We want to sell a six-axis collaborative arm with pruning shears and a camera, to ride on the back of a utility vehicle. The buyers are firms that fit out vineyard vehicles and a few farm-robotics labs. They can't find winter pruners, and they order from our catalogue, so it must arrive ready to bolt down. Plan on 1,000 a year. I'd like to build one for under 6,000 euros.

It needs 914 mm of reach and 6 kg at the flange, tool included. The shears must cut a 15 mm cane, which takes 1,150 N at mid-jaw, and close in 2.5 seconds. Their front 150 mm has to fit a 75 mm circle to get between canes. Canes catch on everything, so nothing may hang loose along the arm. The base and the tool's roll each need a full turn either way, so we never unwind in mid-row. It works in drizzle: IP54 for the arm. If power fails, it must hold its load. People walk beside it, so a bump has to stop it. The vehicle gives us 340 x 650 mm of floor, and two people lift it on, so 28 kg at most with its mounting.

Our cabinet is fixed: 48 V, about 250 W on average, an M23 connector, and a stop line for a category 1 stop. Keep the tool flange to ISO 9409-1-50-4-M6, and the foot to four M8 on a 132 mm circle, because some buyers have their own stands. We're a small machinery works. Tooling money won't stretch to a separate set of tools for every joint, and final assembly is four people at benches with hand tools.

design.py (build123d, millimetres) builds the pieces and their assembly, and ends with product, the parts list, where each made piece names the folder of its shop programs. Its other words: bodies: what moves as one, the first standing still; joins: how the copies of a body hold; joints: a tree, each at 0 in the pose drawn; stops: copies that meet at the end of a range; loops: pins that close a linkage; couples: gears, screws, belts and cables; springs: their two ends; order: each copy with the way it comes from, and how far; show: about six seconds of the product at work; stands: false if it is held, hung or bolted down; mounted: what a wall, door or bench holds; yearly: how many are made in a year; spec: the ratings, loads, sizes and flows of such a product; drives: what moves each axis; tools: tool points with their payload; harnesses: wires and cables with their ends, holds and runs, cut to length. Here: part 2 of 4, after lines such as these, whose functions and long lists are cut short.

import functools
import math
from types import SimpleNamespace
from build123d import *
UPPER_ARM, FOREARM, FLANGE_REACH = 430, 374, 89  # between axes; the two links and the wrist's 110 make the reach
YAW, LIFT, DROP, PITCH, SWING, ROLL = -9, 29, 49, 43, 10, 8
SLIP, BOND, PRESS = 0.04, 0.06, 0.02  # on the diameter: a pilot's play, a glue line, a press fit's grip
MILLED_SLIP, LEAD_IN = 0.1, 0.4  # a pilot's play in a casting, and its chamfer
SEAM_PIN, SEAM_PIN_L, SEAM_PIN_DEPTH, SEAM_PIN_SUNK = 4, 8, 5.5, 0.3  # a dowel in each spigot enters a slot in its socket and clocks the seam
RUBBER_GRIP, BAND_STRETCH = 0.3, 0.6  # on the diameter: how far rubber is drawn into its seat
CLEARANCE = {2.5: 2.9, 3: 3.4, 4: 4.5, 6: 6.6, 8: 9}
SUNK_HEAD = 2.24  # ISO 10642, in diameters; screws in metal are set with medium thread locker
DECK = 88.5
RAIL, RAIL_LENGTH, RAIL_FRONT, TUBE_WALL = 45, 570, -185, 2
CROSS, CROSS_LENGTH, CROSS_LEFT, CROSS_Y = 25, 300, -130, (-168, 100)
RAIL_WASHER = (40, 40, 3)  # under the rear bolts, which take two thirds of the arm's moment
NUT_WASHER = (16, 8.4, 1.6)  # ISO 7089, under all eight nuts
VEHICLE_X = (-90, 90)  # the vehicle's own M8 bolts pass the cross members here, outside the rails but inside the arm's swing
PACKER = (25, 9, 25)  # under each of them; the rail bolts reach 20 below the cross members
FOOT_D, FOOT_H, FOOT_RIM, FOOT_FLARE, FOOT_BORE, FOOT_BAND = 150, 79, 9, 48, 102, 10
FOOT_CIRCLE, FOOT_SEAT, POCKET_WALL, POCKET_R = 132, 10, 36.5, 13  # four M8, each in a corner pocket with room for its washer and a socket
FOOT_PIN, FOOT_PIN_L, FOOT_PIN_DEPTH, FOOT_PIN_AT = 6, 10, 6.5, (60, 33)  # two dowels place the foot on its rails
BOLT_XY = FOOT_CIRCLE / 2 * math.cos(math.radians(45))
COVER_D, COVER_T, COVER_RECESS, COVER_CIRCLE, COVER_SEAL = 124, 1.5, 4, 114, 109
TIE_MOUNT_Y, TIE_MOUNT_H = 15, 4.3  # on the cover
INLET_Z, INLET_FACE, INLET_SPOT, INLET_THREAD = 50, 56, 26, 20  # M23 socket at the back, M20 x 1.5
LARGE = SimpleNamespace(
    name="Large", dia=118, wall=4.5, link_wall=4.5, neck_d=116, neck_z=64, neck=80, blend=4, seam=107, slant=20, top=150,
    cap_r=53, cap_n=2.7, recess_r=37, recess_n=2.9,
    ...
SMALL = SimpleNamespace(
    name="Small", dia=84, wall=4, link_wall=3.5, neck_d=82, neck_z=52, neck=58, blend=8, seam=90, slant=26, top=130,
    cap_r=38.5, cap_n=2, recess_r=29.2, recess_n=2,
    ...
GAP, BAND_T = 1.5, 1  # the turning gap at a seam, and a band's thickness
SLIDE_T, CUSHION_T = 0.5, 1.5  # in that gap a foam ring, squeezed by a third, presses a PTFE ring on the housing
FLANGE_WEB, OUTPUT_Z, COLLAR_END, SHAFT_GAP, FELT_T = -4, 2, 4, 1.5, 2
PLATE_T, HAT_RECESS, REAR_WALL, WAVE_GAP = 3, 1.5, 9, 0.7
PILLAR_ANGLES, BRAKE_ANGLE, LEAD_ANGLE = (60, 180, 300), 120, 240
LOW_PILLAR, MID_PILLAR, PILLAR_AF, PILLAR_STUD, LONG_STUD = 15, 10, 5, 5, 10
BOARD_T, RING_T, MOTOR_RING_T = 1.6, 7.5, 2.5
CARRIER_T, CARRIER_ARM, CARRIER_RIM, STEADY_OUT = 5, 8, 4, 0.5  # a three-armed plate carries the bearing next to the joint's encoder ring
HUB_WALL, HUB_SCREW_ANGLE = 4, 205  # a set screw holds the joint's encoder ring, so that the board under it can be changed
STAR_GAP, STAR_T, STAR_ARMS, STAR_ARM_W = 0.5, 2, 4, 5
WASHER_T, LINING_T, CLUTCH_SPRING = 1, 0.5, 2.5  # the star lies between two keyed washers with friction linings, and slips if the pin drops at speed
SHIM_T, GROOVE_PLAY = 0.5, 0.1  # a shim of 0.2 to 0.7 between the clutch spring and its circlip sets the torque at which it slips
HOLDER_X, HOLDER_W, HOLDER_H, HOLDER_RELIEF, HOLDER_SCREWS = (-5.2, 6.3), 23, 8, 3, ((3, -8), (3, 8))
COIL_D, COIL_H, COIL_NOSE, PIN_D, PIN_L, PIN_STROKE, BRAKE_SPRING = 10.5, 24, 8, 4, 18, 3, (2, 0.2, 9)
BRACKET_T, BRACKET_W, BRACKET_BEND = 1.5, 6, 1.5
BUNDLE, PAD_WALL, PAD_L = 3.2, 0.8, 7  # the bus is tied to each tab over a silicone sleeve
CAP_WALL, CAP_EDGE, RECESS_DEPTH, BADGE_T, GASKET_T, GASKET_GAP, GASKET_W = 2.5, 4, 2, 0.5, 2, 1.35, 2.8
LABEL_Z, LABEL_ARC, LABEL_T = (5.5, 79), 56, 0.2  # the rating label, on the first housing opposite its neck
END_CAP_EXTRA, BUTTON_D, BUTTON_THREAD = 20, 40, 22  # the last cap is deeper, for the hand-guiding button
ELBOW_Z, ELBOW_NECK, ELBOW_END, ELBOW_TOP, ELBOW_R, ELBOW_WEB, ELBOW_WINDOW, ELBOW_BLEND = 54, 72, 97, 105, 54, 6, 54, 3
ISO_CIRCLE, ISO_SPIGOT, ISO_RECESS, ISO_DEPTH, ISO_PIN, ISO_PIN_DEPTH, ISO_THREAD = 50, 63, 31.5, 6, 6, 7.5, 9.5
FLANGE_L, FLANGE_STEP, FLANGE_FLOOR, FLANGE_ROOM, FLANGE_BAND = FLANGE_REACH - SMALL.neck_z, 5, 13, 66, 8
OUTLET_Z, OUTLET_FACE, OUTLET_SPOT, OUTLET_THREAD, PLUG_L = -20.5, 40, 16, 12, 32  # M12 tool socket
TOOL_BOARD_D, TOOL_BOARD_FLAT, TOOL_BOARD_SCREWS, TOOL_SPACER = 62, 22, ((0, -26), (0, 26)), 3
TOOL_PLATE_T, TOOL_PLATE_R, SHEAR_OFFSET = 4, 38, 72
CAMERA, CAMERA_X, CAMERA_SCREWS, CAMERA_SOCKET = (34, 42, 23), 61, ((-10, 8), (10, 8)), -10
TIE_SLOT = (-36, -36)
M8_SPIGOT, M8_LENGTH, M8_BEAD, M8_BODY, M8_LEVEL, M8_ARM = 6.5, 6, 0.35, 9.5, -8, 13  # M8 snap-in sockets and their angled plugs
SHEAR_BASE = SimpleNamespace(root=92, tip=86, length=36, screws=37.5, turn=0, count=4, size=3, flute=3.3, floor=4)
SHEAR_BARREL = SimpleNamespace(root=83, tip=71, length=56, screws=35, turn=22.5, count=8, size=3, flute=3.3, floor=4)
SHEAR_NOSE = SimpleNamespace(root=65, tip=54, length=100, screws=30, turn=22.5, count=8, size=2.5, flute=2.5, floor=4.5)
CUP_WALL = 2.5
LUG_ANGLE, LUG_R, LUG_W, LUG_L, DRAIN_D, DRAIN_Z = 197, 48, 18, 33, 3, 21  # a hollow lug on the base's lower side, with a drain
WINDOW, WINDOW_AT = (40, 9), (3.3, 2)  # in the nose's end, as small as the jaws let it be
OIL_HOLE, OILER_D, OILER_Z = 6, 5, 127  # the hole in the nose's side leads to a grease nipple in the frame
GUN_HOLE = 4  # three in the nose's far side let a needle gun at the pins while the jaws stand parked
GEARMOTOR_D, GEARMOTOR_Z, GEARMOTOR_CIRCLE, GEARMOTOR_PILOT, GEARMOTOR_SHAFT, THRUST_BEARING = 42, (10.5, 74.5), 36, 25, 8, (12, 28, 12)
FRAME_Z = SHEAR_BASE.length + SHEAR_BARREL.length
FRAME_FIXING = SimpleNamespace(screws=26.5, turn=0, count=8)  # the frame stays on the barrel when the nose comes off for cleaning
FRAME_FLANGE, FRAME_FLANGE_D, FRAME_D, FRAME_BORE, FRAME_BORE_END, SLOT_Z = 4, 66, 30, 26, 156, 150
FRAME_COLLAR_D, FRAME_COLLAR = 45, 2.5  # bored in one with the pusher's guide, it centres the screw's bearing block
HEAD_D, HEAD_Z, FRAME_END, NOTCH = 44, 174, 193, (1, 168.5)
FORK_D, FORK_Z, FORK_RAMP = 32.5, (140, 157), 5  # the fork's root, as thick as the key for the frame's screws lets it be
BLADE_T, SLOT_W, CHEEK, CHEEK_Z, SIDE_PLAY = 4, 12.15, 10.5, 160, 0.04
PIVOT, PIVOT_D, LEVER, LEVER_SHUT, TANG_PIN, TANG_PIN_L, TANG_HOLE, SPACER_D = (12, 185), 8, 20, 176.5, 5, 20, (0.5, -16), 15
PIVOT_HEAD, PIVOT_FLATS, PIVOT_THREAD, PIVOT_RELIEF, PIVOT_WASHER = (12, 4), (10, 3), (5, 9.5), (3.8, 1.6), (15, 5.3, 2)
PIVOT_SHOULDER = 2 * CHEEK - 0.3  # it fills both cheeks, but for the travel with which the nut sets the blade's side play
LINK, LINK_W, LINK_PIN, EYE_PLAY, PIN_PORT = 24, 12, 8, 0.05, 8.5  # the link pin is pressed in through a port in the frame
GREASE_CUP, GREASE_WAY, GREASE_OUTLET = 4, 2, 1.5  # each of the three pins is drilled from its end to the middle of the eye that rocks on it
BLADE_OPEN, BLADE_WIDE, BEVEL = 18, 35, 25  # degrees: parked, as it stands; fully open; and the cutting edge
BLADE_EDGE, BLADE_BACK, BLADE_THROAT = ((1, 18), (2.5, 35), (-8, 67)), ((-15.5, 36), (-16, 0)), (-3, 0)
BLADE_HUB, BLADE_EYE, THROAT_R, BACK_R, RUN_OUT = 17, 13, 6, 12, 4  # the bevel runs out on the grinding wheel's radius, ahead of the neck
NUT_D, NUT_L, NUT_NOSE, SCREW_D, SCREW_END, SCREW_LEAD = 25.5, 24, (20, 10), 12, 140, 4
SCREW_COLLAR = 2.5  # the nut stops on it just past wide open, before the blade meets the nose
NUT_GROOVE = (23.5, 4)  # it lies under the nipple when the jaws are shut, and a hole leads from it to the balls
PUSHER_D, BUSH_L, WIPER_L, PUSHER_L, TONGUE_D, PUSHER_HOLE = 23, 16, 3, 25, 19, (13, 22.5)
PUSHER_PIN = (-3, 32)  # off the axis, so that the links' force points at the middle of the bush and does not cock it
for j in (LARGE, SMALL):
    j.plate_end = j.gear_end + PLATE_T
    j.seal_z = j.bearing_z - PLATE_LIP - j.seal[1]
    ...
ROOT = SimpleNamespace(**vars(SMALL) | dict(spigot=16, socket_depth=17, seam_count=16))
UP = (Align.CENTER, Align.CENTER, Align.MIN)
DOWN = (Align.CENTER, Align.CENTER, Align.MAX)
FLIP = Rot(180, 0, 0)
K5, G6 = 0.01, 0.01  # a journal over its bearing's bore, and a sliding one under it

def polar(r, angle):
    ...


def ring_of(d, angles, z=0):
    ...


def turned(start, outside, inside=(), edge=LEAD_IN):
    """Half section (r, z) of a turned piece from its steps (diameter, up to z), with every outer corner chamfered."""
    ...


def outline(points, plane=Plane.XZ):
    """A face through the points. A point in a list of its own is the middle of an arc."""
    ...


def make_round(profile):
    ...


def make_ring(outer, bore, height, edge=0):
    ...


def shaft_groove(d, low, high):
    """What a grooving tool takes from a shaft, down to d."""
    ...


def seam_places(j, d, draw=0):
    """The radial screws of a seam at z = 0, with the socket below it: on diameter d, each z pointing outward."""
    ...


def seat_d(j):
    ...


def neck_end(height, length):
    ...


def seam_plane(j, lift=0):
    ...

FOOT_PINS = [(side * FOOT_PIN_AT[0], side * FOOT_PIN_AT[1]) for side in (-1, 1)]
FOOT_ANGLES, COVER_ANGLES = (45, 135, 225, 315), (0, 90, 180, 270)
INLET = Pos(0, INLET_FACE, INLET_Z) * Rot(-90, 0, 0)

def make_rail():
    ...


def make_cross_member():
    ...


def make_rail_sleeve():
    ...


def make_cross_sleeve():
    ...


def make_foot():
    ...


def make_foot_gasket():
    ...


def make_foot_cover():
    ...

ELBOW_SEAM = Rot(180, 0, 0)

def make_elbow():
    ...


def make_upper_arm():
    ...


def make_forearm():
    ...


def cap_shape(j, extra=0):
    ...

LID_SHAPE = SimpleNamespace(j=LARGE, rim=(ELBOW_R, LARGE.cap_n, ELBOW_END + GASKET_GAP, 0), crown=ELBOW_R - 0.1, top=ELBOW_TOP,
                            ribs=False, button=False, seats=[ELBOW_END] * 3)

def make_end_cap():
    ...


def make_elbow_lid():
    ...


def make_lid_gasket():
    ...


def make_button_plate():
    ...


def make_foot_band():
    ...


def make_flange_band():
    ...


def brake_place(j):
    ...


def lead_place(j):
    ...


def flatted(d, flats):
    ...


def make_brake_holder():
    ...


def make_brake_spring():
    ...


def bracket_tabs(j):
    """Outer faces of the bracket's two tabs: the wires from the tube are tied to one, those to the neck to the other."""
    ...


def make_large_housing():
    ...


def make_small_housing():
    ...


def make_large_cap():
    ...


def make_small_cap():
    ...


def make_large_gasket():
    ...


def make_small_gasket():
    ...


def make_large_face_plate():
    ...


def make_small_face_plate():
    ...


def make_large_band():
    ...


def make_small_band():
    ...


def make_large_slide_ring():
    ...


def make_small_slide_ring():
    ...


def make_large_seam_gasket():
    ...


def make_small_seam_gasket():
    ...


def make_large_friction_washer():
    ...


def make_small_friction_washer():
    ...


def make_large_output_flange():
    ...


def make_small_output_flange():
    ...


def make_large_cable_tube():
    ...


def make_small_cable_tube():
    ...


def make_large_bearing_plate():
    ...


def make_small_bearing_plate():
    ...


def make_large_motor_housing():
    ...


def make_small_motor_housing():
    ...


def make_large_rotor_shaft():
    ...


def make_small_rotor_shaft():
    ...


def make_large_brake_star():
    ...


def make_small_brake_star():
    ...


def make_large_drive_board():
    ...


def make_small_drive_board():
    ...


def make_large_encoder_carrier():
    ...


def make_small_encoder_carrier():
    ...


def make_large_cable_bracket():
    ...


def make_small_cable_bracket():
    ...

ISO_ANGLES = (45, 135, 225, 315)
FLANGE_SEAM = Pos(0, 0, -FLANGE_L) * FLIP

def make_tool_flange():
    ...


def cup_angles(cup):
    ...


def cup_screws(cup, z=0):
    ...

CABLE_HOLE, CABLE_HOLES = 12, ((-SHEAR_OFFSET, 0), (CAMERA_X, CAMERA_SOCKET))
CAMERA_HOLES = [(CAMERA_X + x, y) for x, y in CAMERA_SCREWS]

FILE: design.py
def make_tool_plate():
    wide = SHEAR_BASE.root / 2 + 1
    lean = math.degrees(math.acos((wide - TOOL_PLATE_R) / SHEAR_OFFSET))
    (ax, ay), (bx, by) = polar(TOOL_PLATE_R, lean), polar(wide, lean)
    with BuildPart() as plate:
        extrude(outline([(ax, -ay), [(TOOL_PLATE_R, 0)], (ax, ay), (bx - SHEAR_OFFSET, by), [(-SHEAR_OFFSET - wide, 0)], (bx - SHEAR_OFFSET, -by)], Plane.XY),
                TOOL_PLATE_T)
        with BuildSketch():  # the camera's tab
            RectangleRounded(CAMERA_X + CAMERA[0] / 2, CAMERA[1], 4, align=(Align.MIN, Align.CENTER))
        extrude(amount=TOOL_PLATE_T)
        with Locations(*ring_of(ISO_CIRCLE, ISO_ANGLES)):
            Hole(CLEARANCE[6] / 2)
        with Locations((ISO_CIRCLE / 2, 0)):
            Hole((ISO_PIN - PRESS) / 2)
        with Locations(*[(x - SHEAR_OFFSET, y) for x, y, _ in cup_screws(SHEAR_BASE)]):
            Hole(1.5)
        with Locations(*CAMERA_HOLES):
            Hole(CLEARANCE[3] / 2)
        with Locations(*CABLE_HOLES):
            Hole(CABLE_HOLE / 2)
        with Locations(TIE_SLOT):  # for the cable's tie
            Hole(2)
    return plate.part


# ================================================================ shears
def flutes(cup, r, low, high, wells=False):
    """Channels down the outside, or round wells, to the screws' seats; they open out toward the tip."""
    cuts = []
    for a in cup_angles(cup):
        with BuildPart() as flute:
            for z in (low, high):
                half = r + z * math.tan(math.radians(0.6))
                with BuildSketch(Plane.XY.offset(z).rotated((0, 0, a))):
                    if wells:
                        with Locations((cup.screws, 0)):
                            Circle(half)
                    else:
                        with Locations((cup.screws + 8, 0)):
                            SlotCenterToCenter(16, 2 * half)
            loft(ruled=True)
        cuts.append(flute.part)
    return cuts


def cup_body(cup, inset=0):
    """A cup's outside or, with inset, its hollow."""
    base = cup is SHEAR_BASE
    with BuildPart() as body:
        Cone(cup.root / 2 - inset, cup.tip / 2 - inset, cup.length - inset, rotation=(0, 0, 40), align=UP)
        fillet(body.edges().sort_by(Axis.Z)[-1], 0.8 if inset else 1.5)
        if base:
            with BuildSketch(Plane.XY.rotated((0, 0, LUG_ANGLE))):
                RectangleRounded(LUG_R - inset, LUG_W - 2 * inset, 1.5 if inset else 2.5, align=(Align.MIN, Align.CENTER))
            extrude(amount=LUG_L - inset, taper=1)
        add(flutes(cup, cup.flute + 0.8 * inset, -1 if inset else cup.floor, cup.length + 1, wells=base and not inset), mode=Mode.SUBTRACT)
    return body.part


BOSS_L = 10


def cup_bosses(cup, carried):
    """Bosses under the end wall, for the thread-forming screws of what it carries."""
    boss = make_round([(0, -BOSS_L), (2.9, -BOSS_L), (3.1, -1), (0, -1)])
    return [Pos(p) * boss for p in cup_screws(carried, cup.length)] if carried else []


def cup_holes(cup, carried):
    low = cup.length - CUP_WALL
    with BuildPart() as window:
        with BuildSketch(Plane.XY.offset(low)):
            if carried:
                Circle(FRAME_COLLAR_D / 2 + 0.3)
            else:
                with Locations(WINDOW_AT):
                    RectangleRounded(*WINDOW, 0.5)
        extrude(amount=CUP_WALL)
    pilot = make_round([(0, -BOSS_L), (1.1, -BOSS_L), (1.2, 0), (0, 0)])
    seat = make_round([(0, 0), (CLEARANCE[cup.size] / 2, 0), (CLEARANCE[cup.size] / 2 + 0.05, cup.floor), (0, cup.floor)])
    return [window.part, *(Pos(p) * seat for p in cup_screws(cup)), *(Pos(p) * pilot for p in (cup_screws(carried, cup.length) if carried else []))]


def make_cup(cup, carried=None):
    with BuildPart() as shell:
        add(cup_body(cup))
        add(cup_body(cup, CUP_WALL), mode=Mode.SUBTRACT)
        if carried:
            add(cup_bosses(cup, carried))
        add(cup_holes(cup, carried), mode=Mode.SUBTRACT)
    return shell.part


DRAIN = Rot(0, 0, LUG_ANGLE) * neck_end(DRAIN_Z, LUG_R)


def make_shear_base():
    with BuildPart() as base:
        add(make_cup(SHEAR_BASE, SHEAR_BARREL))
        with Locations(DRAIN):
            Hole(DRAIN_D / 2, 2 * CUP_WALL)
    return base.part


def make_shear_barrel():
    return make_cup(SHEAR_BARREL, FRAME_FIXING)


def oiler_place(r, z=OILER_Z):
    return Rot(0, 0, -90) * neck_end(z, r)


def lever_pin(opening):
    """(x, z) of the pin in the blade's tail when the blade stands so many degrees open."""
    x, z = polar(LEVER, LEVER_SHUT + opening)
    return PIVOT[0] + x, PIVOT[1] + z


def pusher_pin(opening):
    x, z = lever_pin(opening)
    return PUSHER_PIN[0], z - math.sqrt(LINK ** 2 - (x - PUSHER_PIN[0]) ** 2)


NOSE_Z = FRAME_Z + FRAME_FLANGE
NOSE_HOLES = [(oiler_place(SHEAR_NOSE.root / 2, OILER_Z - NOSE_Z), OIL_HOLE),
              *((Pos(x, SHEAR_NOSE.root / 2, z - NOSE_Z) * Rot(-90, 0, 0), GUN_HOLE) for x, z in (pusher_pin(BLADE_OPEN), lever_pin(BLADE_OPEN), PIVOT))]
NOSE_HOLE_DEPTH = 16


def make_shear_nose():
    with BuildPart() as nose:
        add(make_cup(SHEAR_NOSE))
        for place, size in NOSE_HOLES:
            with Locations(place):
                Hole(size / 2, NOSE_HOLE_DEPTH)
    return nose.part


GEARMOTOR_ANGLES = (45, 135, 225, 315)
TANG = (PIVOT[0] + TANG_HOLE[0], PIVOT[1] + TANG_HOLE[1])
NOTCH_R = 5


def bearing_block_profile():
    return turned(GEARMOTOR_Z[1], [(GEARMOTOR_D - 2 * G6, FRAME_Z)], [(GEARMOTOR_PILOT, FRAME_Z - THRUST_BEARING[2]), (THRUST_BEARING[1], FRAME_Z)])


def make_bearing_block():
    with BuildPart() as block:
        revolve(outline(bearing_block_profile()), Axis.Z)
        with Locations(*ring_of(GEARMOTOR_CIRCLE, GEARMOTOR_ANGLES, FRAME_Z)):
            Hole(CLEARANCE[3] / 2)
    return block.part


def head_frame_profile():
    return turned(FRAME_Z - FRAME_COLLAR, [(FRAME_COLLAR_D, FRAME_Z), (FRAME_FLANGE_D, NOSE_Z), (HEAD_D, FRAME_END)],
                  [(GEARMOTOR_D, FRAME_Z), (FRAME_BORE, FRAME_BORE_END), (0, FRAME_END)])


FRAME_WAISTS = [[(wide / 2, start), (narrow / 2, foot), (narrow / 2, NOSE_Z), (wide / 2, NOSE_Z)]
                for wide, start, narrow, foot in ((HEAD_D, HEAD_Z, FORK_D, FORK_Z[1]), (FORK_D, FORK_Z[0], FRAME_D, FORK_Z[0] - FORK_RAMP))]


def make_head_frame():
    with BuildPart() as frame:
        revolve(outline(head_frame_profile()), Axis.Z)
        for waist in FRAME_WAISTS:
            revolve(outline(waist), Axis.Z, mode=Mode.SUBTRACT)
        with Locations(*ring_of(GEARMOTOR_CIRCLE, GEARMOTOR_ANGLES, NOSE_Z), *cup_screws(FRAME_FIXING, NOSE_Z)):
            Hole(CLEARANCE[3] / 2, FRAME_FLANGE)
        with Locations(*cup_screws(SHEAR_NOSE, NOSE_Z)):
            Hole(SHEAR_NOSE.size / 2, FRAME_FLANGE)
        with BuildSketch(Plane.YZ):  # the fork for hook, blade and links
            with Locations((0, FRAME_END)):
                SlotOverall(2 * (FRAME_END - SLOT_Z), SLOT_W, rotation=90)
        extrude(amount=HEAD_D, both=True, mode=Mode.SUBTRACT)
        with Locations(*[(0, side * (CHEEK + HEAD_D / 2), CHEEK_Z) for side in (-1, 1)]):
            Box(HEAD_D, HEAD_D, FRAME_END, align=UP, mode=Mode.SUBTRACT)
        with BuildSketch(Plane.XZ):
            with Locations(PIVOT):
                Circle(PIVOT_D / 2)
            with Locations(TANG):
                Circle((TANG_PIN - PRESS) / 2)
            with Locations(pusher_pin(BLADE_OPEN)):
                Circle(PIN_PORT / 2)
            with Locations(NOTCH):  # the blade's pin swings here, and comes out for a change of blade
                RectangleRounded(HEAD_D, HEAD_D, NOTCH_R, align=(Align.MAX, Align.MIN))
        extrude(amount=HEAD_D, both=True, mode=Mode.SUBTRACT)
        with Locations(oiler_place(FRAME_D / 2)):
            Hole((OILER_D - PRESS) / 2, FRAME_D - FRAME_BORE)
    return frame.part


PUSHER_END = PUSHER_PIN[1] + LINK_W / 2


def pusher_profile():
    return turned(0, [(PUSHER_D, BUSH_L + WIPER_L), (NUT_D, PUSHER_L), (TONGUE_D, PUSHER_END)])


def make_pusher():
    with BuildPart() as pusher:
        revolve(outline(pusher_profile()), Axis.Z)
        revolve(outline(turned(0, [(NUT_NOSE[0], NUT_NOSE[1] + 2), (NUT_NOSE[0] - 1, NUT_NOSE[1] + 4), PUSHER_HOLE], edge=0)), Axis.Z, mode=Mode.SUBTRACT)
        with Locations(*[(0, side * (BLADE_T + NUT_D) / 2, PUSHER_L) for side in (-1, 1)]):  # leaves a tongue between the links
            Box(NUT_D, NUT_D, PUSHER_END, align=UP, mode=Mode.SUBTRACT)
        with BuildSketch(Plane.XZ):
            with Locations(PUSHER_PIN):
                Circle((LINK_PIN + EYE_PLAY) / 2)
        extrude(amount=BLADE_T, both=True, mode=Mode.SUBTRACT)
    return pusher.part


def pusher_bush_profile():
    return turned(0, [(FRAME_BORE - MILLED_SLIP, BUSH_L)], [(PUSHER_D - 2 * PRESS, BUSH_L)], 0.3)


def make_pusher_bush():
    return make_round(pusher_bush_profile())


LINK_EYES = [((0, 0), LINK_PIN - PRESS), ((LINK, 0), LINK_PIN)]  # tight on the pusher's pin, a slip fit on the blade's pin


def make_shear_link():
    with BuildPart() as link:
        with BuildSketch():
            with Locations((LINK / 2, 0)):
                SlotCenterToCenter(LINK, LINK_W)
        extrude(amount=BLADE_T)
        for place, size in LINK_EYES:
            with Locations(place):
                Hole(size / 2)
    return link.part


def make_hook():
    with BuildPart() as hook:
        extrude(outline([(-4.3, -17.5), [(0.5, -21)], (5.4, -17), (8.5, 0), [(8.8, 35)], (-7.5, 69), (-10, 67), [(-0.5, 35)], (-7, 8), [(-8.7, 1.5)], (-8, -5)], Plane.XY),
                BLADE_T)
        Hole((PIVOT_D + EYE_PLAY) / 2)
        with Locations(TANG_HOLE):
            Hole(TANG_PIN / 2 + EYE_PLAY)
    return hook.part


BLADE_PIN = polar(LEVER, LEVER_SHUT)
EDGE_LAND, BEVEL_ARC = 0.1, 60


def blade_edge():
    return Edge.make_three_point_arc(*BLADE_EDGE)


def run_out_centre():
    heel = Vector(BLADE_EDGE[0])
    return heel + (heel - blade_edge().arc_center).normalized() * RUN_OUT


def make_blade():
    """As it lies when shut, round its pivot; its flat side, z = 0, runs on the hook."""
    (heel, belly, tip), (hump, foot) = BLADE_EDGE, BLADE_BACK
    arc, slope = blade_edge(), math.tan(math.radians(BEVEL))
    centre, r, run = arc.arc_center, arc.radius, (BLADE_T - EDGE_LAND) / slope
    toward = (Vector(heel) - centre).normalized()
    under = LEVER_SHUT + math.degrees(math.acos((BLADE_HUB - BLADE_EYE) / (2 * LEVER)))  # the lever's rear edge is tangent to hub and eye
    (x, y), (dx, dy) = BLADE_PIN, polar(BLADE_EYE / 2, under)
    with BuildPart() as blade:
        with BuildSketch() as plan:
            add(outline([BLADE_THROAT, heel, [belly], tip, [hump], foot], Plane.XY))
            Polygon(polar(BLADE_HUB / 2, under), (0, 0), BLADE_PIN, (x + dx, y + dy), align=None)
            Circle(BLADE_HUB / 2)
            with Locations(BLADE_PIN):
                Circle(BLADE_EYE / 2)
            fillet(plan.vertices().filter_by_position(Axis.Y, 0, BLADE_HUB / 2).sort_by_distance(heel)[0], THROAT_R)
            fillet(plan.vertices().sort_by_distance((foot[0], BLADE_EYE / 2))[0], BACK_R)
        extrude(amount=BLADE_T)
        Hole((PIVOT_D + EYE_PLAY) / 2)
        with Locations(BLADE_PIN):
            Hole((LINK_PIN + EYE_PLAY) / 2)
        bevel = outline([(r + run, 2 * EDGE_LAND - BLADE_T), (r + run, BLADE_T), (r - run, BLADE_T)], Plane(centre, toward, toward.cross(Vector(0, 0, 1))))
        revolve(bevel, Axis(centre, (0, 0, 1)), BEVEL_ARC, mode=Mode.SUBTRACT)
        with Locations(run_out_centre()):
            Cone(RUN_OUT - EDGE_LAND / slope, RUN_OUT + run, BLADE_T, align=UP, mode=Mode.SUBTRACT)
    return blade.part


# The three pins have z = 0 in the blade's middle, and their mouths for the grease gun at the top.
CLIP, BLADE_PIN_HEAD = (11, 5, 0.7), (10, 1.5)  # DIN 6799, size 5
LINK_FACES = (1.5 * BLADE_T + SIDE_PLAY, -BLADE_T / 2 - SIDE_PLAY)
CLIP_Z, SHOULDER_Z = LINK_FACES[0] - SLOT_W, CHEEK - PIVOT_SHOULDER
BLADE_PIN_GROOVE, PIVOT_GROOVE = (CLIP[1], CLIP_Z - CLIP[2] - SIDE_PLAY, CLIP_Z), (PIVOT_RELIEF[0], SHOULDER_Z - PIVOT_RELIEF[1], SHOULDER_Z)


def link_pin_profile(stock=0):
    return turned(-1.5 * BLADE_T, [(LINK_PIN + 2 * stock, 1.5 * BLADE_T)], edge=LEAD_IN + stock)


def blade_pin_profile(stock=0):
    (head, high), seat = BLADE_PIN_HEAD, LINK_FACES[0]
    return turned(BLADE_PIN_GROOVE[1] - high, [(LINK_PIN - 2 * G6 + 2 * stock, seat), (head, seat + high)], edge=0.3)


def pivot_bolt_profile(stock=0):
    (head, high), (size, length) = PIVOT_HEAD, PIVOT_THREAD
    return turned(SHOULDER_Z - length, [(size, SHOULDER_Z), (PIVOT_D - 2 * G6 + 2 * stock, CHEEK), (head, CHEEK + high)])


def make_greased_pin(profile, groove=None):
    top, way, cup = max(z for _, z in profile), GREASE_WAY / 2, GREASE_CUP / 2
    with BuildPart() as pin:
        revolve(outline(profile), Axis.Z)
        if groove:
            add(shaft_groove(*groove), mode=Mode.SUBTRACT)
        revolve(outline([(0, top), (0, -way), (way, -way), (way, top + way - cup), (cup, top)]), Axis.Z, mode=Mode.SUBTRACT)
        with Locations(Plane.YZ):
            Hole(GREASE_OUTLET / 2)
    return pin.part


def make_link_pin():
    return make_greased_pin(link_pin_profile())


def make_blade_pin():
    return make_greased_pin(blade_pin_profile(), BLADE_PIN_GROOVE)


def make_pivot_bolt():
    (head, high), (across, deep) = PIVOT_HEAD, PIVOT_FLATS
    with BuildPart() as bolt:
        add(make_greased_pin(pivot_bolt_profile(), PIVOT_GROOVE))
        with Locations(*[(0, side * (across + head) / 2, CHEEK + high - deep) for side in (-1, 1)]):
            Box(head, head, high, align=UP, mode=Mode.SUBTRACT)
    return bolt.part


# ================================================================ bought parts
def with_socket(profile, key, top, depth):
    with BuildPart() as screw:
        revolve(outline(profile), Axis.Z)
        with BuildSketch(Plane.XY.offset(top)):
            RegularPolygon(key / 2, 6, major_radius=False)
        extrude(amount=-depth, mode=Mode.SUBTRACT)
    return screw.part


def shank(d, length):
    return [(0, -length), (0.38 * d, -length), (d / 2, 0.12 * d - length)]


@functools.cache
def cap_screw(d, length):
    """ISO 4762"""
    head, key = {2.5: (4.5, 2), 3: (5.5, 2.5), 4: (7, 3)}[d]
    return with_socket([*shank(d, length), (d / 2, 0), (head / 2, 0), (head / 2, 0.9 * d), (0.45 * head, d), (0, d)], key, d, 0.55 * d)


@functools.cache
def sunk_screw(d, length):
    """ISO 10642"""
    head = SUNK_HEAD * d / 2
    return with_socket([*shank(d, length), (d / 2, d / 2 - head), (head, 0), (0, 0)], {2.5: 1.5, 3: 2}[d], 0, 0.44 * d)


@functools.cache
def button_screw(d, length):
    """ISO 7380"""
    head, key, high = {3: (5.7, 2, 1.65), 6: (10.5, 4, 3.3)}[d]
    return with_socket([*shank(d, length), (d / 2, 0), (head / 2, 0), (head / 2, 0.15 * high), [(0.38 * head, 0.68 * high)], (0.225 * head, high), (0, high)],
                       key, high, 0.6 * high)


@functools.cache
def tapping_screw(length):
    return with_socket([(0, -length), (0.3, -length), (1.45, 2.3 - length), (1.45, 0), (2.75, 0), (2.75, 1.4), (1.8, 2.4), (0, 2.4)], 2, 2.4, 1.3)


@functools.cache
def make_nut(d, across, height, collar=0):
    with BuildPart() as nut:
        with BuildSketch():
            RegularPolygon(across / 2, 6, major_radius=False)
        extrude(amount=height)
        if collar:
            Cylinder(0.45 * across, height + collar, align=UP)
        Hole(d / 2)
    return nut.part


@functools.cache
def hex_bolt(length):
    """ISO 4017, M8"""
    with BuildPart() as bolt:
        revolve(outline([*shank(8, length), (4, 0), (0, 0)]), Axis.Z)
        with BuildSketch():
            RegularPolygon(6.5, 6, major_radius=False)
        extrude(amount=5.3)
    return bolt.part


def make_dowel(d, length):
    return make_round(turned(0, [(d, length)]))


@functools.cache
def make_pillar(length, stud=PILLAR_STUD):
    with BuildPart() as pillar:
        with BuildSketch():
            RegularPolygon(PILLAR_AF / 2, 6, major_radius=False, rotation=30)
        extrude(amount=length)
        Cylinder(1.5, stud, align=DOWN)
        with Locations((0, 0, length)):
            Hole(1.5, 7)
    return pillar.part


@functools.cache
def bearing_rings(bore, outer, width):
    """The inner ring with its row of balls, and the outer ring with its groove."""
    def track(r):
        return [(r, 0), (r, 0.25 * width), [(r + 0.22 * width, width / 2)], (r, 0.75 * width), (r, width)]

    race, r = bore / 2 + 0.16 * (outer - bore), outer / 2
    return (make_round([(bore / 2, 0), *track(race), (bore / 2, width)]),
            make_round([(r - 0.3, 0), (r, 0.3), (r, width - 0.3), (r - 0.3, width), *track(race + 0.03)[::-1]]))


def roller_race(j, play=0):
    """The ridge of crossed rollers between the output bearing's rings."""
    r, z, size = j.race_d / 2 + play, (j.ring_z + j.hat_z) / 2, (j.hat_z - j.ring_z) / 4.5
    return [(r, z - size), (r + size, z), (r, z + size)]


def make_roller_inner(j):
    r, bore, end = j.race_d / 2, j.cup_d / 2 + 2, j.hat_z - 1
    return make_round([(bore, j.spline_end), (r, j.spline_end), *roller_race(j), (r, end), (bore, end)])


def with_gear_holes(j, profile):
    with BuildPart() as ring:
        revolve(outline(profile), Axis.Z)
        with Locations(*ring_of(j.gear_circle, j.gear_angles, j.hat_z)):
            Hole(CLEARANCE[j.gear_screw] / 2)
    return ring.part


def make_roller_outer(j):
    r = j.race_d / 2 + 0.04
    return with_gear_holes(j, [(r, j.ring_z), (j.gear_d / 2, j.ring_z), (j.gear_d / 2, j.hat_z), (r, j.hat_z), *roller_race(j, 0.04)[::-1]])


def make_flexspline(j):
    return with_gear_holes(j, turned(OUTPUT_Z + 1, [(j.cup_d + 0.9, j.spline_end), (j.cup_d, j.hat_z), (j.gear_d, j.gear_end)],
                                     [(j.cup_d - 1.2, j.gear_end - HAT_RECESS), (j.hat_pilot, j.gear_end)], 0))


def make_circular_spline(j):
    with BuildPart() as spline:
        revolve(outline(turned(OUTPUT_Z, [(j.spline_d, j.spline_end)], [(j.cup_d + 1, j.spline_end)], 0.3)), Axis.Z)
        with Locations(*ring_of(j.spline_circle, j.spline_angles)):
            Hole(j.gear_screw / 2)
    return spline.part


def make_wave_generator(j):
    with BuildPart() as cam:
        revolve(outline(turned(OUTPUT_Z + SHAFT_GAP, [(j.cup_d - 1.3, j.spline_end), (j.shaft_end + 7, j.hub_end)])), Axis.Z)
        extrude(flatted(j.shaft_end, j.flats + SLIP), j.hub_end, mode=Mode.SUBTRACT)
    return cam.part


STATOR_SLOTS, ROTOR_POLES = 18, 16


def make_stator(j):
    """The laminated stack, with the head of a coil on both ends of each tooth."""
    low, high = j.stack
    inner, outer = j.hub_d / 2 + 1, j.stator_d / 2 - 1.6
    with BuildPart() as stator:
        revolve(outline(turned(low, [(j.stator_d, high)], [(j.stator_bore, high)], 0.3)), Axis.Z)
        with BuildSketch(Plane.XY.offset(low - j.winding)):
            with PolarLocations((inner + outer) / 2, STATOR_SLOTS):
                Rectangle(outer - inner, 0.92 * math.tau * inner / STATOR_SLOTS)
        extrude(amount=high - low + 2 * j.winding)
    return stator.part


def make_magnet_rotor(j):
    low, high = j.stack
    with BuildPart() as rotor:
        revolve(outline(turned(low, [(j.stator_bore - 1, high)], [(j.rotor_seat, high)], 0)), Axis.Z)
        with BuildSketch(Plane.XY.offset(low)):  # the gaps between the magnets
            with PolarLocations(j.stator_bore / 2, ROTOR_POLES, 180 / ROTOR_POLES):
                Rectangle(5, 1)
        extrude(amount=high - low, mode=Mode.SUBTRACT)
    return rotor.part


def make_lip_seal(j):
    shaft, outer, wide = (j.bearing[0] - RUBBER_GRIP) / 2, (j.seal[0] + RUBBER_GRIP) / 2, j.seal[1]
    return make_round([(outer, 0), (outer, wide), (shaft + 0.8, wide), (shaft, 1.2), (shaft, 0.7), (shaft + 1.2, 0.7),
                       (shaft + 1.8, wide - 1.2), (outer - 1.2, wide - 1.2), (outer - 1.2, 0)])


def make_motor_encoder(j):
    end = j.motor_ring + MOTOR_RING_T
    return make_round(turned(j.motor_ring, [(j.ring_d, end)], [(j.ring_seat, end)], 0.1))


def hub_screw(j):
    return Rot(0, 0, HUB_SCREW_ANGLE) * neck_end(j.board + BOARD_T + j.read_gap + RING_T - 2.5, j.steady[0] / 2 + HUB_WALL)


def make_joint_encoder(j):
    start = j.board + BOARD_T + j.read_gap
    end = start + RING_T
    with BuildPart() as ring:
        revolve(outline(turned(start, [(j.ring_d, start + 2.5), (j.steady[0] + 2 * HUB_WALL, end)], [(j.steady[0] + G6, end)], 0.3)), Axis.Z)
        with Locations(hub_screw(j)):
            Hole(1.5, HUB_WALL + 1)
    return ring.part


def make_tube_grommet(j):
    return make_round(turned(-3, [(j.tube[1] + RUBBER_GRIP, 0), (j.steady[0] - 0.5, 1.2)], [(j.tube[1] - 1.4, 1.2)], 0.3))


def make_lead_grommet(j):
    """It lies below the motor housing's outside, which has to pass the shelf."""
    return make_round(turned((j.stator_d - j.case_d) / 2 + 0.1, [(j.lead_hole + RUBBER_GRIP, -0.3)], [(j.lead_hole - 1.8, -0.3)], 0.3))


def make_tab_sleeve():
    with BuildPart() as sleeve:
        with BuildSketch():
            RectangleRounded(BRACKET_T + 2 * PAD_WALL, BRACKET_W + 2 * PAD_WALL, PAD_WALL)
            Rectangle(BRACKET_T - RUBBER_GRIP, BRACKET_W - RUBBER_GRIP, mode=Mode.SUBTRACT)
        extrude(amount=PAD_L)
    return sleeve.part


def make_rail_washer():
    with BuildPart() as washer:
        Box(*RAIL_WASHER, align=UP)
        Hole(CLEARANCE[8] / 2)
    return washer.part


def make_plate_grommet():
    return make_round(turned(-1.5, [(CABLE_HOLE + 3, 0), (CABLE_HOLE + RUBBER_GRIP, TOOL_PLATE_T)], [(M8_BODY - RUBBER_GRIP, TOOL_PLATE_T)], 0.3))


def m8_spigot():
    """It stands below z = 0; the plug snaps over its bead."""
    r, bead = M8_SPIGOT / 2, -M8_LENGTH / 2
    return make_round([(0, -M8_LENGTH), (r, -M8_LENGTH), (r, bead - 1.5), (r + M8_BEAD, bead), (r, bead + M8_BEAD), (r, 0), (0, 0)])


def make_m8_plug(top, outlets):
    """An angled plug that reaches through the tool plate, with a cable moulded into each outlet."""
    with BuildPart() as plug:
        revolve(outline(turned(M8_LEVEL - M8_BODY / 2, [(M8_BODY, top)])), Axis.Z)
        with Locations(*[Rot(0, 0, a) * neck_end(M8_LEVEL, 0) for a in outlets]):
            Cylinder(M8_BODY / 2 - 1, M8_ARM, align=UP)
        with Locations((0, 0, top)):
            add(m8_spigot(), mode=Mode.SUBTRACT)
    return plug.part

def make_oiler():
    """A drive-in grease nipple with a cupped head, DIN 3405"""
    r, wall = OILER_D / 2, (FRAME_D - FRAME_BORE) / 2 - 0.1
    return make_round([(0, -wall), (r - 0.2, -wall), (r, 0.2 - wall), (r, 0), (r + 1, 0), (r + 1, 3), (r, 3), (0, 1.5)])


def make_brake_coil():
    pole, end = PIN_STROKE + PIN_L, HOLDER_H + COIL_H
    return make_round(turned(HOLDER_RELIEF + 0.2, [(COIL_NOSE, HOLDER_H), (COIL_D, end)],
                             [(PIN_D + 0.08, pole), (BRAKE_SPRING[0] + 0.2, pole + BRAKE_SPRING[2]), (0, end)], 0))


def make_brake_pin():
    return make_round(turned(0, [(PIN_D, PIN_L)]))


def make_button():
    return make_round(turned(-12, [(BUTTON_THREAD, 0), (BUTTON_D, 1.6), (BUTTON_D - 6, 2.4)], edge=0.3))


def make_base_socket():
    return make_round(turned(-8, [(INLET_THREAD, 0), (25, 5), (23, 22)], [(0, 8), (19, 22)]))


def make_label():
    with BuildPart() as label:
        section = turned(LABEL_Z[0], [(LARGE.dia + 2 * LABEL_T, LABEL_Z[1])], [(LARGE.dia, LABEL_Z[1])], 0)
        revolve(outline(section, Plane.XZ.rotated((0, 0, 180 - LABEL_ARC / 2))), Axis.Z, LABEL_ARC)
    return label.part


def make_tie_mount():
    with BuildPart() as mount:
        Box(19, 19, 1.5, align=UP)
        Box(6, 8, TIE_MOUNT_H, align=UP)
        with Locations((0, 0, 1.5)):
            Box(6, 4, 1.6, align=UP, mode=Mode.SUBTRACT)
    return mount.part


def make_tool_socket():
    return make_round(turned(-7, [(OUTLET_THREAD, 0), (15, 2), (12, 10)], [(0, 2), (8.2, 10)], 0.3))


def make_tool_plug():
    return make_round(turned(2.5, [(15, 14), (13, 26), (9, PLUG_L)], [(12, 10), (0, PLUG_L)]))


def make_camera():
    with BuildPart() as camera:
        Box(*CAMERA, align=UP)
        fillet(camera.edges().filter_by(Axis.Z), 4)
        with Locations((0, -9, CAMERA[2]), (0, 9, CAMERA[2])):  # lenses
            Hole(4.5, 1.5)
        with BuildSketch(Plane.XZ.offset(CAMERA[1] / 2)):  # service port
            with Locations((0, CAMERA[2] / 2 - 2)):
                SlotOverall(12, 3.2)
        extrude(amount=-5, mode=Mode.SUBTRACT)
        with Locations(*CAMERA_SCREWS):
            Hole(1.5, 5)
        with Locations((0, CAMERA_SOCKET)):
            add(m8_spigot())
    return camera.part


def make_gearmotor():
    low, high = GEARMOTOR_Z
    with BuildPart() as motor:
        revolve(outline(turned(low, [(GEARMOTOR_D - 1, high - 26), (GEARMOTOR_D, high), (GEARMOTOR_PILOT - SLIP, high + 2)],
                               [(0, high - 10), (GEARMOTOR_SHAFT + 0.06, high + 2)])), Axis.Z)
        with Locations((0, 0, low)):
            add(m8_spigot())
        with Locations(*ring_of(GEARMOTOR_CIRCLE, GEARMOTOR_ANGLES, high)):
            Hole(1.5, 7)
    return motor.part


def d_shaft(d, low, high):
    with BuildPart() as shaft:
        revolve(outline(turned(low, [(d, high)], edge=0)), Axis.Z)
        with Locations((0, d / 2, GEARMOTOR_Z[1] + 2.5)):
            Box(d, 2, 20, align=UP, mode=Mode.SUBTRACT)
    return shaft.part


def make_circlip(thickness=1):
    end = FRAME_Z - THRUST_BEARING[2]
    return make_round(turned(end - thickness, [(15.1, end)], [(11.5, end)], 0))


def make_ball_screw():
    with BuildPart() as screw:
        revolve(outline(turned(GEARMOTOR_Z[1] + 3, [(THRUST_BEARING[0] + K5, FRAME_Z), (SCREW_D + 4, FRAME_Z + SCREW_COLLAR), (SCREW_D, SCREW_END)])), Axis.Z)
        add(make_circlip(1.1), mode=Mode.SUBTRACT)
        add(d_shaft(GEARMOTOR_SHAFT + 0.02, GEARMOTOR_Z[1], FRAME_Z - 3), mode=Mode.SUBTRACT)
    return screw.part


def make_ball_nut():
    (floor, width), level = NUT_GROOVE, OILER_Z + PUSHER_PIN[1] - pusher_pin(0)[1]
    with BuildPart() as nut:
        revolve(outline(turned(-NUT_L, [(NUT_D, 0), NUT_NOSE], [(SCREW_D + 0.06, NUT_NOSE[1])])), Axis.Z)
        add(shaft_groove(floor, level - width / 2, level + width / 2), mode=Mode.SUBTRACT)
        with Locations(oiler_place(NUT_D / 2, level)):
            Hole(GREASE_WAY / 2, NUT_D / 2)
    return nut.part


# ================================================================ places
def facing(frame, origin, x, z):
    return frame * Plane(origin, x, z).location


def at(frame, *point):
    return [round(v, 4) for v in (frame * Pos(*point)).position]


def way(frame, *direction):
    return [round(v, 7) for v in (frame * Pos(*direction)).position - frame.position]


WRIST = SMALL.neck_z + SMALL.neck
FOOT = Pos(0, 0, DECK + CROSS + RAIL)
BASE = FOOT * Rot(0, 0, YAW)
SHOULDER = BASE * Pos(0, LARGE.neck + LARGE.neck_z, FOOT_H + LARGE.neck_z) * Rot(0, LIFT - 90, 0)
FORE = SHOULDER * Pos(0, -LARGE.neck_z - ELBOW_Z, UPPER_ARM) * Rot(0, -LIFT - DROP, 0)
WRIST_1 = FORE * Pos(0, WRIST, FOREARM) * Rot(0, DROP + PITCH, 0)
WRIST_2 = WRIST_1 * Pos(0, 0, WRIST) * Rot(0, 0, SWING) * Rot(0, -90, 0)
TOOL = WRIST_2 * Pos(0, 0, FLANGE_REACH) * Rot(0, 0, ROLL)
ELBOW = facing(FORE, (0, ELBOW_Z, 0), (0, 0, 1), (0, -1, 0))
SHEARS = TOOL * Pos(-SHEAR_OFFSET, 0, TOOL_PLATE_T)
TOOL_BOARD = TOOL * Pos(0, 0, -FLANGE_FLOOR - TOOL_SPACER) * FLIP

SIZE = [LARGE] * 3 + [SMALL] * 3
HOUSING = [facing(BASE, (0, 0, FOOT_H), (0, 1, 0), (0, 0, 1)),
           facing(SHOULDER, (0, -LARGE.neck_z, 0), (0, 0, 1), (0, 1, 0)),
           facing(SHOULDER, (0, -LARGE.neck_z, UPPER_ARM), (0, 0, -1), (0, 1, 0)),
           facing(FORE, (0, SMALL.neck_z, FOREARM), (0, 0, -1), (0, -1, 0)),
           facing(WRIST_1, (0, 0, SMALL.neck_z), (0, -1, 0), (0, 0, -1)),
           facing(WRIST_2, (0, 0, SMALL.neck_z), (-1, 0, 0), (0, 0, -1))]
NECK = [h * neck_end(j.neck_z, j.neck) for h, j in zip(HOUSING, SIZE)]
ELBOW_NECK_END = ELBOW * neck_end(ELBOW_Z, ELBOW_NECK)
# Each output flange stands in the socket of its neighbour.
OUTPUT = [FOOT * Pos(0, 0, FOOT_H), NECK[0], ELBOW * ELBOW_SEAM, NECK[4], NECK[5], TOOL * FLANGE_SEAM]
LARGE_SEAMS = [OUTPUT[0], OUTPUT[1], NECK[1], NECK[2], OUTPUT[2]]
SMALL_SEAMS = [ELBOW_NECK_END, NECK[3], *OUTPUT[3:]]
SEAMS = list(zip([LARGE] * 5 + [ROOT] + [SMALL] * 4, LARGE_SEAMS + SMALL_SEAMS))
BRAKE = [h * brake_place(j) for h, j in zip(HOUSING, SIZE)]
CAPS = [cap_shape(j) for j in SIZE[:5]] + [cap_shape(SMALL, END_CAP_EXTRA), LID_SHAPE]
CAP_AT = [*HOUSING, ELBOW]
FACE = [h * Pos(0, 0, c.top - RECESS_DEPTH) for h, c in zip(CAP_AT, CAPS)]
RAIL_BOLTS = [(x, y) for y in CROSS_Y for x in (-BOLT_XY, BOLT_XY)]
VEHICLE_BOLTS = [(x, y) for y in CROSS_Y for x in VEHICLE_X]
PUSHER = SHEARS * Pos(0, 0, pusher_pin(BLADE_OPEN)[1] - PUSHER_PIN[1])
LINK_ANGLE = math.degrees(math.acos((lever_pin(BLADE_OPEN)[0] - PUSHER_PIN[0]) / LINK))


def in_fork(point, y=0, angle=0):
    """A flat piece in the shears' fork, with its origin at (x, z); its own z points to -y."""
    return SHEARS * Pos(point[0], y, point[1]) * Rot(90, 0, 0) * Rot(0, 0, angle)


def on_large(piece, *places, frames=HOUSING):
    return [frame * place * piece for frame in frames[:3] for place in places or [Location()]]


def on_small(piece, *places, frames=HOUSING):
    return [frame * place * piece for frame in frames[3:] for place in places or [Location()]]


def each(piece, places):
    return [place * piece for place in places]


def from_front(d, angles, z):
    return [Pos(p) * FLIP for p in ring_of(d, angles, z)]


def bearing_places(j):
    return Pos(0, 0, j.bearing_z), Pos(0, 0, j.wall_z)


def grommet_places(j):
    return Pos(0, 0, FLANGE_WEB) * FLIP, Pos(0, 0, j.tube_end)


def pillar_places(j, z, on_bracket=False):
    return [Rot(0, 0, a) * Pos(j.pillar_r, 0, z + (BRACKET_T if on_bracket and a != 180 else 0)) for a in PILLAR_ANGLES]


def sleeve_places(j):
    """They stand a little over the tabs' ends."""
    inner, outer = bracket_tabs(j)
    return [Pos(x, 0, j.bracket + j.tab + PAD_WALL - PAD_L) for x in (inner + BRACKET_T / 2, outer - BRACKET_T / 2)]


def make_wave_washer(j):
    return make_ring(j.bearing[1] - 0.4, j.lip - 1, WAVE_GAP)


def make_clutch_spring(j):
    return make_ring(j.clutch_d, j.shaft_end + 0.5, CLUTCH_SPRING)


def make_felt_ring(j):
    return make_ring(j.shaft_end, 0.97 * j.tube[0], FELT_T)


def washer_places(j):
    return Pos(0, 0, j.clutch_start), Pos(0, 0, j.star + STAR_T + LINING_T)


def lining_places(j):
    return Pos(0, 0, j.star - LINING_T), Pos(0, 0, j.star + STAR_T)


def make_brake_lining(j):
    return make_ring(j.clutch_d, j.shaft_end + 1, LINING_T)


def make_clutch_shim(j):
    return make_ring(j.clutch_d, j.shaft_end, SHIM_T)


def make_clutch_circlip(j):
    groove, thickness, outside = j.circlip
    return make_ring(outside, groove, thickness)


def seam_pin_place(j):
    return neck_end(-j.seam_at, seat_d(j) / 2 - SEAM_PIN_SUNK - SEAM_PIN_L)


if __name__ == "__main__":
    L, S = LARGE, SMALL
    assembly = Compound(children=[
        *each(make_cross_member(), [Pos(CROSS_LEFT, y, DECK + CROSS / 2) for y in CROSS_Y]),  # Cross member
        *each(make_cross_sleeve(), [Pos(*p, DECK + TUBE_WALL) for p in RAIL_BOLTS + VEHICLE_BOLTS]),  # Cross sleeve
        *each(make_ring(*PACKER), [Pos(*p, DECK - PACKER[2]) for p in VEHICLE_BOLTS]),  # Packer
        *each(make_rail(), [Pos(x, RAIL_FRONT, DECK + CROSS + RAIL / 2) for x in (-BOLT_XY, BOLT_XY)]),  # Rail
        *each(make_rail_sleeve(), [FOOT * Pos(*p[:2], TUBE_WALL - RAIL) for p in ring_of(FOOT_CIRCLE, FOOT_ANGLES) + RAIL_BOLTS[2:]]),  # Rail sleeve
        *each(make_rail_washer(), [FOOT * Pos(p) for p in RAIL_BOLTS[2:]]),  # Rail washer
        *each(hex_bolt(90), [FOOT * Pos(x, y, RAIL_WASHER[2] if y > 0 else 0) for x, y in RAIL_BOLTS]),  # Rail bolt
        *each(make_ring(*NUT_WASHER), [Pos(*p, DECK) * FLIP for p in RAIL_BOLTS] + [FOOT * Pos(p) for p in ring_of(FOOT_CIRCLE, FOOT_ANGLES, FOOT_SEAT)]),  # Nut washer
        *each(make_nut(8, 13, 6.8, 2.4), [Pos(*p, DECK - NUT_WASHER[2]) * FLIP for p in RAIL_BOLTS]),  # Rail nut
        FOOT * make_foot(),  # Foot-1
        *each(make_dowel(FOOT_PIN, FOOT_PIN_L), [FOOT * Pos(*p, FOOT_PIN_DEPTH - FOOT_PIN_L) for p in FOOT_PINS]),  # Foot dowel
        *each(hex_bolt(90), [FOOT * p for p in from_front(FOOT_CIRCLE, FOOT_ANGLES, -RAIL)]),  # Foot bolt
        *each(make_nut(8, 13, 6.8, 2.4), [FOOT * Rot(0, 0, a) * Pos(FOOT_CIRCLE / 2, 0, FOOT_SEAT + NUT_WASHER[2]) * Rot(0, 0, 30) for a in FOOT_ANGLES]),  # Foot nut
        FOOT * Pos(0, 0, COVER_RECESS) * make_foot_gasket(),  # Foot gasket-1
        FOOT * Pos(0, 0, COVER_RECESS - COVER_T) * make_foot_cover(),  # Foot cover-1
        *each(button_screw(3, 8), [FOOT * p for p in from_front(COVER_CIRCLE, COVER_ANGLES, COVER_RECESS - COVER_T)]),  # Cover screw
        FOOT * Pos(0, TIE_MOUNT_Y, COVER_RECESS) * make_tie_mount(),  # Tie mount-1
        FOOT * INLET * make_base_socket(),  # Base socket-1
        OUTPUT[0] * FLIP * make_foot_band(),  # Foot band-1
        SHOULDER * Pos(0, 0, L.neck) * Rot(0, 0, -90) * make_upper_arm(),  # Upper arm-1
        ELBOW * make_elbow(),  # Elbow-1
        ELBOW * Pos(0, 0, ELBOW_END) * make_lid_gasket(),  # Lid gasket-1
        ELBOW * make_elbow_lid(),  # Elbow lid-1
        FORE * Pos(0, 0, ELBOW_NECK) * Rot(0, 0, 90) * make_forearm(),  # Forearm-1
        *on_large(make_large_housing()),  # Large housing
        HOUSING[0] * make_label(),  # Rating label-1
        *on_large(make_large_gasket(), seam_plane(L).location),  # Large gasket
        *on_large(make_large_motor_housing()),  # Large motor housing
        *on_large(make_lead_grommet(L), lead_place(L)),  # Large lead grommet
        *on_large(make_stator(L)),  # Large stator
        *on_large(make_magnet_rotor(L)),  # Large magnet rotor
        *on_large(make_large_rotor_shaft()),  # Large rotor shaft
        *on_large(bearing_rings(*L.bearing)[0], *bearing_places(L)),  # Large bearing inner
        *on_large(bearing_rings(*L.bearing)[1], *bearing_places(L)),  # Large bearing outer
        *on_large(make_wave_washer(L), Pos(0, 0, L.wall_z + L.bearing[2])),  # Large wave washer
        *on_large(make_large_bearing_plate()),  # Large bearing plate
        *on_large(make_ring(*L.plate_ring, L.snap_t), Pos(0, 0, L.bearing_end)),  # Large plate snap ring
        *on_large(make_ring(*L.shaft_ring, L.snap_t), Pos(0, 0, L.bearing_z - L.snap_t)),  # Large shaft snap ring
        *on_large(make_lip_seal(L), Pos(0, 0, L.seal_z)),  # Large lip seal
        *on_large(make_flexspline(L)),  # Large flexspline
        *on_large(make_roller_outer(L)),  # Large roller bearing outer
        *on_large(make_wave_generator(L)),  # Large wave generator
        *on_large(make_roller_inner(L), frames=OUTPUT),  # Large roller bearing inner
        *on_large(make_circular_spline(L), frames=OUTPUT),  # Large circular spline
        *on_large(cap_screw(L.gear_screw, L.module_length), *from_front(L.gear_circle, L.module_angles, L.ring_z)),  # Large module screw
        *on_large(cap_screw(L.gear_screw, L.mount_length), *from_front(L.gear_circle, L.mount_angles, L.ring_z)),  # Large mount screw
        *on_large(make_large_output_flange(), frames=OUTPUT),  # Large output flange
        *on_large(cap_screw(L.gear_screw, L.output_length), *from_front(L.spline_circle, L.spline_angles, FLANGE_WEB), frames=OUTPUT),  # Large output screw
        *on_large(make_large_cable_tube(), frames=OUTPUT),  # Large cable tube
        *on_large(make_tube_grommet(L), *grommet_places(L), frames=OUTPUT),  # Large tube grommet
        *on_large(make_felt_ring(L), Pos(0, 0, OUTPUT_Z + SHAFT_GAP - FELT_T), frames=OUTPUT),  # Large felt ring
        *on_large(make_large_slide_ring(), Pos(0, 0, GAP - SLIDE_T), frames=OUTPUT),  # Large slide ring
        *on_large(make_large_seam_gasket(), Pos(0, 0, GAP - SLIDE_T - CUSHION_T), frames=OUTPUT),  # Large seam gasket
        *on_large(make_large_friction_washer(), *washer_places(L)),  # Large friction washer
        *on_large(make_brake_lining(L), *lining_places(L)),  # Large brake lining
        *on_large(make_clutch_spring(L), Pos(0, 0, L.clutch_end - CLUTCH_SPRING)),  # Large clutch spring
        *on_large(make_clutch_shim(L), Pos(0, 0, L.clutch_end)),  # Large clutch shim
        *on_large(make_clutch_circlip(L), Pos(0, 0, L.groove)),  # Large clutch circlip
        *on_large(make_large_brake_star(), Pos(0, 0, L.star)),  # Large brake star
        *on_large(make_motor_encoder(L)),  # Large motor encoder ring
        *on_large(make_large_drive_board(), Pos(0, 0, L.board)),  # Large drive board
        *on_large(make_joint_encoder(L)),  # Large joint encoder ring
        *on_large(bearing_rings(*L.steady)[0], Pos(0, 0, L.carrier - STEADY_OUT)),  # Large encoder bearing inner
        *on_large(bearing_rings(*L.steady)[1], Pos(0, 0, L.carrier - STEADY_OUT)),  # Large encoder bearing outer
        *on_large(make_large_encoder_carrier(), Pos(0, 0, L.carrier)),  # Large encoder carrier
        *on_large(make_large_cable_bracket(), Pos(0, 0, L.bracket)),  # Large cable bracket
        *each(sunk_screw(L.seam_screw, L.seam_length), [seam * p for seam in LARGE_SEAMS for p in seam_places(L, seat_d(L))]),  # Large seam screw
        *on_small(make_small_housing()),  # Small housing
        *on_small(make_small_gasket(), seam_plane(S).location),  # Small gasket
        *on_small(make_small_motor_housing()),  # Small motor housing
        *on_small(make_lead_grommet(S), lead_place(S)),  # Small lead grommet
        *on_small(make_stator(S)),  # Small stator
        *on_small(make_magnet_rotor(S)),  # Small magnet rotor
        *on_small(make_small_rotor_shaft()),  # Small rotor shaft
        *on_small(bearing_rings(*S.bearing)[0], *bearing_places(S)),  # Small bearing inner
        *on_small(bearing_rings(*S.bearing)[1], *bearing_places(S)),  # Small bearing outer
        *on_small(make_wave_washer(S), Pos(0, 0, S.wall_z + S.bearing[2])),  # Small wave washer
        *on_small(make_small_bearing_plate()),  # Small bearing plate
        *on_small(make_ring(*S.plate_ring, S.snap_t), Pos(0, 0, S.bearing_end)),  # Small plate snap ring
        *on_small(make_ring(*S.shaft_ring, S.snap_t), Pos(0, 0, S.bearing_z - S.snap_t)),  # Small shaft snap ring
        *on_small(make_lip_seal(S), Pos(0, 0, S.seal_z)),  # Small lip seal
        *on_small(make_flexspline(S)),  # Small flexspline
        *on_small(make_roller_outer(S)),  # Small roller bearing outer
        *on_small(make_wave_generator(S)),  # Small wave generator
        *on_small(make_roller_inner(S), frames=OUTPUT),  # Small roller bearing inner
        *on_small(make_circular_spline(S), frames=OUTPUT),  # Small circular spline
        *on_small(cap_screw(S.gear_screw, S.module_length), *from_front(S.gear_circle, S.module_angles, S.ring_z)),  # Small module screw
        *on_small(cap_screw(S.gear_screw, S.mount_length), *from_front(S.gear_circle, S.mount_angles, S.ring_z)),  # Small mount screw
        *on_small(make_small_output_flange(), frames=OUTPUT),  # Small output flange
        *on_small(cap_screw(S.gear_screw, S.output_length), *from_front(S.spline_circle, S.spline_angles, FLANGE_WEB), frames=OUTPUT),  # Small output screw
        *on_small(make_small_cable_tube(), frames=OUTPUT),  # Small cable tube
        *on_small(make_tube_grommet(S), *grommet_places(S), frames=OUTPUT),  # Small tube grommet
        *on_small(make_felt_ring(S), Pos(0, 0, OUTPUT_Z + SHAFT_GAP - FELT_T), frames=OUTPUT),  # Small felt ring
        *on_small(make_small_slide_ring(), Pos(0, 0, GAP - SLIDE_T), frames=OUTPUT),  # Small slide ring
        *on_small(make_small_seam_gasket(), Pos(0, 0, GAP - SLIDE_T - CUSHION_T), frames=OUTPUT),  # Small seam gasket
        *on_small(make_small_friction_washer(), *washer_places(S)),  # Small friction washer
        *on_small(make_brake_lining(S), *lining_places(S)),  # Small brake lining
        *on_small(make_clutch_spring(S), Pos(0, 0, S.clutch_end - CLUTCH_SPRING)),  # Small clutch spring
        *on_small(make_clutch_shim(S), Pos(0, 0, S.clutch_end)),  # Small clutch shim
        *on_small(make_clutch_circlip(S), Pos(0, 0, S.groove)),  # Small clutch circlip
        *on_small(make_small_brake_star(), Pos(0, 0, S.star)),  # Small brake star
        *on_small(make_motor_encoder(S)),  # Small motor encoder ring
        *on_small(make_small_drive_board(), Pos(0, 0, S.board)),  # Small drive board
        *on_small(make_joint_encoder(S)),  # Small joint encoder ring
        *on_small(bearing_rings(*S.steady)[0], Pos(0, 0, S.carrier - STEADY_OUT)),  # Small encoder bearing inner
        *on_small(bearing_rings(*S.steady)[1], Pos(0, 0, S.carrier - STEADY_OUT)),  # Small encoder bearing outer
        *on_small(make_small_encoder_carrier(), Pos(0, 0, S.carrier)),  # Small encoder carrier
        *on_small(make_small_cable_bracket(), Pos(0, 0, S.bracket)),  # Small cable bracket
        *each(sunk_screw(S.seam_screw, S.seam_length), [seam * p for j, seam in SEAMS[5:] for p in seam_places(j, seat_d(j))]),  # Small seam screw
        *each(make_dowel(SEAM_PIN, SEAM_PIN_L), [seam * seam_pin_place(j) for j, seam in SEAMS]),  # Seam dowel
        *on_large(make_large_cap()),  # Large cap
        *each(make_small_cap(), HOUSING[3:5]),  # Small cap
        HOUSING[5] * make_end_cap(),  # End cap-1
        *each(make_large_face_plate(), [*FACE[:3], FACE[6]]),  # Large face plate
        *each(make_small_face_plate(), FACE[3:5]),  # Small face plate
        FACE[5] * make_button_plate(),  # Button plate-1
        FACE[5] * make_button(),  # Guide button-1
        FACE[5] * Pos(0, 0, -CAP_WALL) * FLIP * make_nut(BUTTON_THREAD, 25, 3),  # Button nut-1
        *each(button_screw(3, 8), [h * Pos(*polar(c.j.pillar_r, a), z + CAP_WALL) for h, c in zip(CAP_AT, CAPS) for a, z in zip(PILLAR_ANGLES, c.seats)]),  # Cap screw
        *each(make_large_band(), [seam * FLIP for seam in LARGE_SEAMS[1:]]),  # Large band
        *each(make_small_band(), [seam * FLIP for seam in SMALL_SEAMS[:4]]),  # Small band
        OUTPUT[5] * FLIP * make_flange_band(),  # Flange band-1
        *each(with_socket([*shank(3, HUB_WALL), (1.5, 0), (0, 0)], 1.5, 0, 1.5), [h * hub_screw(j) for h, j in zip(HOUSING, SIZE)]),  # Encoder screw
        *each(make_tab_sleeve(), [h * p for h, j in zip(HOUSING, SIZE) for p in sleeve_places(j)]),  # Tab sleeve
        *each(make_brake_holder(), BRAKE),  # Brake holder
        *each(cap_screw(2.5, 12), [b * Pos(*p, HOLDER_H) for b in BRAKE for p in HOLDER_SCREWS]),  # Holder screw
        *each(make_brake_pin(), [b * Pos(0, 0, PIN_STROKE) for b in BRAKE]),  # Brake pin
        *each(make_brake_spring(), [b * Pos(0, 0, PIN_STROKE + PIN_L) for b in BRAKE]),  # Brake spring
        *each(make_brake_coil(), BRAKE),  # Brake solenoid
        *each(make_pillar(LOW_PILLAR), [h * p for h, j in zip(HOUSING, SIZE) for p in pillar_places(j, j.rear)]),  # Board pillar
        *each(make_pillar(MID_PILLAR), [h * p for h, j in zip(HOUSING, SIZE) for p in pillar_places(j, j.board + BOARD_T)]),  # Bracket pillar
        *on_large(make_pillar(L.top_pillar, LONG_STUD), *pillar_places(L, L.bracket, True)),  # Large cap pillar
        *each(make_pillar(S.top_pillar, LONG_STUD), [h * p for h in HOUSING[3:5] for p in pillar_places(S, S.bracket, True)]),  # Small cap pillar
        *each(make_pillar(S.top_pillar + END_CAP_EXTRA, LONG_STUD), [HOUSING[5] * p for p in pillar_places(S, S.bracket, True)]),  # End cap pillar
        TOOL * make_tool_flange(),  # Tool flange-1
